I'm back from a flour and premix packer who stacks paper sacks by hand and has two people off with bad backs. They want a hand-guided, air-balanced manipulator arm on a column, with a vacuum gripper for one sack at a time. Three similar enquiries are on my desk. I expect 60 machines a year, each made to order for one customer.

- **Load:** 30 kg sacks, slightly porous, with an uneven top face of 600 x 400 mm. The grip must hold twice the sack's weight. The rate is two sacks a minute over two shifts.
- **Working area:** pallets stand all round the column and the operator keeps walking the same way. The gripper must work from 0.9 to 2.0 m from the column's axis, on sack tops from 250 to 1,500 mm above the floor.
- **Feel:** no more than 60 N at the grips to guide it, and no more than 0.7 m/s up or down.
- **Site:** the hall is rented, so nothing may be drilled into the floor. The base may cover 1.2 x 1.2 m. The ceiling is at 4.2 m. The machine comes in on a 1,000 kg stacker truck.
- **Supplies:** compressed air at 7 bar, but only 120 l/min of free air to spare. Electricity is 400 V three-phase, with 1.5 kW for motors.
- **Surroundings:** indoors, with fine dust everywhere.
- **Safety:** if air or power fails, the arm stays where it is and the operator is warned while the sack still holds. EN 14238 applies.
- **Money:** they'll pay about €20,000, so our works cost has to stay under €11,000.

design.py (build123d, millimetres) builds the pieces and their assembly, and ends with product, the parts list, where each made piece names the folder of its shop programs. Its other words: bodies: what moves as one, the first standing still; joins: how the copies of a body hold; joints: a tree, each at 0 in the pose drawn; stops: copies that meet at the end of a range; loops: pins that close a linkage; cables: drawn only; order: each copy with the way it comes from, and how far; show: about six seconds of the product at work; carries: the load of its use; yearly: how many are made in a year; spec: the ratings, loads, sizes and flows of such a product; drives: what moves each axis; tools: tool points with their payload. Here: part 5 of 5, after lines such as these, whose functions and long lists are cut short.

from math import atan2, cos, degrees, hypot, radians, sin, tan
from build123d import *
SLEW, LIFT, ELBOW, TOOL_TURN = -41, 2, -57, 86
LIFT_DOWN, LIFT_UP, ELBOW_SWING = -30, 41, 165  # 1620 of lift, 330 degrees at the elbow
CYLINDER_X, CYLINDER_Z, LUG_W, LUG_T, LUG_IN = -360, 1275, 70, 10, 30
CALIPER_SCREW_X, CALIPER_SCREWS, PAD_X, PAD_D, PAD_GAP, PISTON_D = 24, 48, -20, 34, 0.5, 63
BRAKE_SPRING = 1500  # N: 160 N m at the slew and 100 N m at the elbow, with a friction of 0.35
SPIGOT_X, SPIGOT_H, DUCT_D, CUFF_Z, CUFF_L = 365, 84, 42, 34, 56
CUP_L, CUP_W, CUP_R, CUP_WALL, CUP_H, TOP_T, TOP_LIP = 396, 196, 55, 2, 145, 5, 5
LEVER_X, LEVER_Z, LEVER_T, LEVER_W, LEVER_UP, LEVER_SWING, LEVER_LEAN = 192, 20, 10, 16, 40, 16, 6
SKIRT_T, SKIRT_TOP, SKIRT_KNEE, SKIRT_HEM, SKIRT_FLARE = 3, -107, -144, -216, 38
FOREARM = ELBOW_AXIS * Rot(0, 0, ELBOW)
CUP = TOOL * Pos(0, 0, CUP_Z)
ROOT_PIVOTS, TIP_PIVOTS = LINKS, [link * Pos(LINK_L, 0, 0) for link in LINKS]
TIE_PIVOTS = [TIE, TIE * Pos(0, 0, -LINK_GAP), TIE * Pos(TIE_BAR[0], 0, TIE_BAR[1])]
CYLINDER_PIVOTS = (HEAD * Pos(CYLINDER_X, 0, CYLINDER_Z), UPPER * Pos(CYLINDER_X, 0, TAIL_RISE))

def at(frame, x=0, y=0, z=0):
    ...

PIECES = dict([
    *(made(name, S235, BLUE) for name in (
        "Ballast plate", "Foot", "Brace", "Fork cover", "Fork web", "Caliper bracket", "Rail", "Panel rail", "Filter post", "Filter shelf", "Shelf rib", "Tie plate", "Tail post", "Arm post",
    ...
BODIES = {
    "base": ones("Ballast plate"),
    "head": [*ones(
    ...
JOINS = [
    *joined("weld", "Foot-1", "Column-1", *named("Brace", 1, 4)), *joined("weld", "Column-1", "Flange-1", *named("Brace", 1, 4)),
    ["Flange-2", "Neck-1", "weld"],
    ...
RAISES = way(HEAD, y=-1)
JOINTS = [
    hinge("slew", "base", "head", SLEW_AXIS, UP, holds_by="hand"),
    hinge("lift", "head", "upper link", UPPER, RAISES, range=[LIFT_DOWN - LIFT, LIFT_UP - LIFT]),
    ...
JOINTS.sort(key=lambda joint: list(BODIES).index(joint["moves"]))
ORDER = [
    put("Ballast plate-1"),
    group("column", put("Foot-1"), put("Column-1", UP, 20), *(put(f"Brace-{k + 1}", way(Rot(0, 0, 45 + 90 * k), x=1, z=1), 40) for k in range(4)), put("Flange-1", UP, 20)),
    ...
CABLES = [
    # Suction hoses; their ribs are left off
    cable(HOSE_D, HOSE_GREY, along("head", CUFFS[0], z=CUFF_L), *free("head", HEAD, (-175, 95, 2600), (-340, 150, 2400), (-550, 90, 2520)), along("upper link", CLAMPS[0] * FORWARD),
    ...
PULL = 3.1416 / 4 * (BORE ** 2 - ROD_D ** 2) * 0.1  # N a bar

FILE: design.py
product = {
    "name": "Air-balanced column manipulator with sack suction head, 30 kg",
    "yearly": 60,
    "pieces": PIECES,
    "bodies": BODIES,
    "joins": JOINS,
    "joints": JOINTS,
    "loops": [{"between": ["lower link", "elbow head"], "at": at(TIP_PIVOTS[1]), "axis": RAISES},
              {"between": ["lower link", "tie"], "at": at(TIE_PIVOTS[1]), "axis": RAISES},
              {"between": ["rod", "upper link"], "at": at(CYLINDER_PIVOTS[1]), "axis": RAISES}],
    "stops": [{"joint": "lift", "at": LIFT_DOWN - LIFT, "between": ["Striker-1", "Lift buffer-1"]}, {"joint": "lift", "at": LIFT_UP - LIFT, "between": ["Striker-2", "Lift buffer-2"]},
              *({"joint": "elbow", "at": s * ELBOW_SWING - ELBOW, "between": [f"Swing buffer-{k}", "Swing lug-1"]} for k, s in ((1, -1), (2, 1))),
              *({"joint": f"vent {k}", "at": angle, "between": [f"{name}-{k}", "Cup top-1"]} for k in (1, 2) for name, angle in (("Flap pad", 0), ("Lever", LEVER_SWING))),
              *({"joint": f"{name} brake", "at": PAD_GAP, "between": [f"Caliper piston-{k}", f"{name.title()} disc-1"]} for k, name in ((1, "slew"), (2, "elbow")))],
    # The lift is rated at 6 bar and peaks at 7; its brake is the cylinder's rod lock, which holds 1800 N m
    "drives": [{"joint": "lift", "by": ["Cylinder barrel-1", "Cylinder rod-1"], "rated": round(-6 * PULL * CYLINDER_X / 1000), "peak": round(-7 * PULL * CYLINDER_X / 1000), "speed": 25, "brake": True},
               *({"joint": f"{name} brake", "by": [f"Caliper-{k}", f"Caliper piston-{k}"], "rated": BRAKE_SPRING, "peak": BRAKE_SPRING, "speed": 20} for k, name in ((1, "slew"), (2, "elbow"))),
               {"joint": "impeller", "by": ["Blower-1", "Impeller-1"], "rated": 5, "peak": 11, "speed": 17100}],
    "tools": [{"on": "Cup top-1", "at": at(CUP, z=SKIRT_HEM), "payload_kg": 30}],
    "carries": [{"on": ["Cup top-1"], "newtons": 300}],
    "cables": CABLES,
    "order": ORDER,
    "show": [{"move": {"lift": -22, "elbow": 15, "impeller": 720}, "seconds": 1.2},
             {"move": {"lift": 24, "elbow": 15, "impeller": 1440}, "seconds": 1.3},
             {"move": {"slew": 75, "lift": 24, "elbow": 100, "tool": 90, "impeller": 2520}, "seconds": 1.8},
             {"move": {"lift": -8, "impeller": 3240}, "seconds": 1},
             {"move": {"vent 1": LEVER_SWING, "vent 2": LEVER_SWING}, "seconds": 0.4},
             {"move": {"slew": 0, "lift": 0, "elbow": 0, "tool": 0, "vent 1": 0, "vent 2": 0, "impeller": 4320}, "seconds": 1.8}],
    "spec": {"grams": 712000, "volts": 400, "watts": 1500,
             "flows": [{"of": "air", "bar": 0.2, "in": at(CUP, z=-TOP_T - 20), "out": at(FOREARM, SPIGOT_X, 0, SPIGOT_H - 5), "bore": 32}]},
}
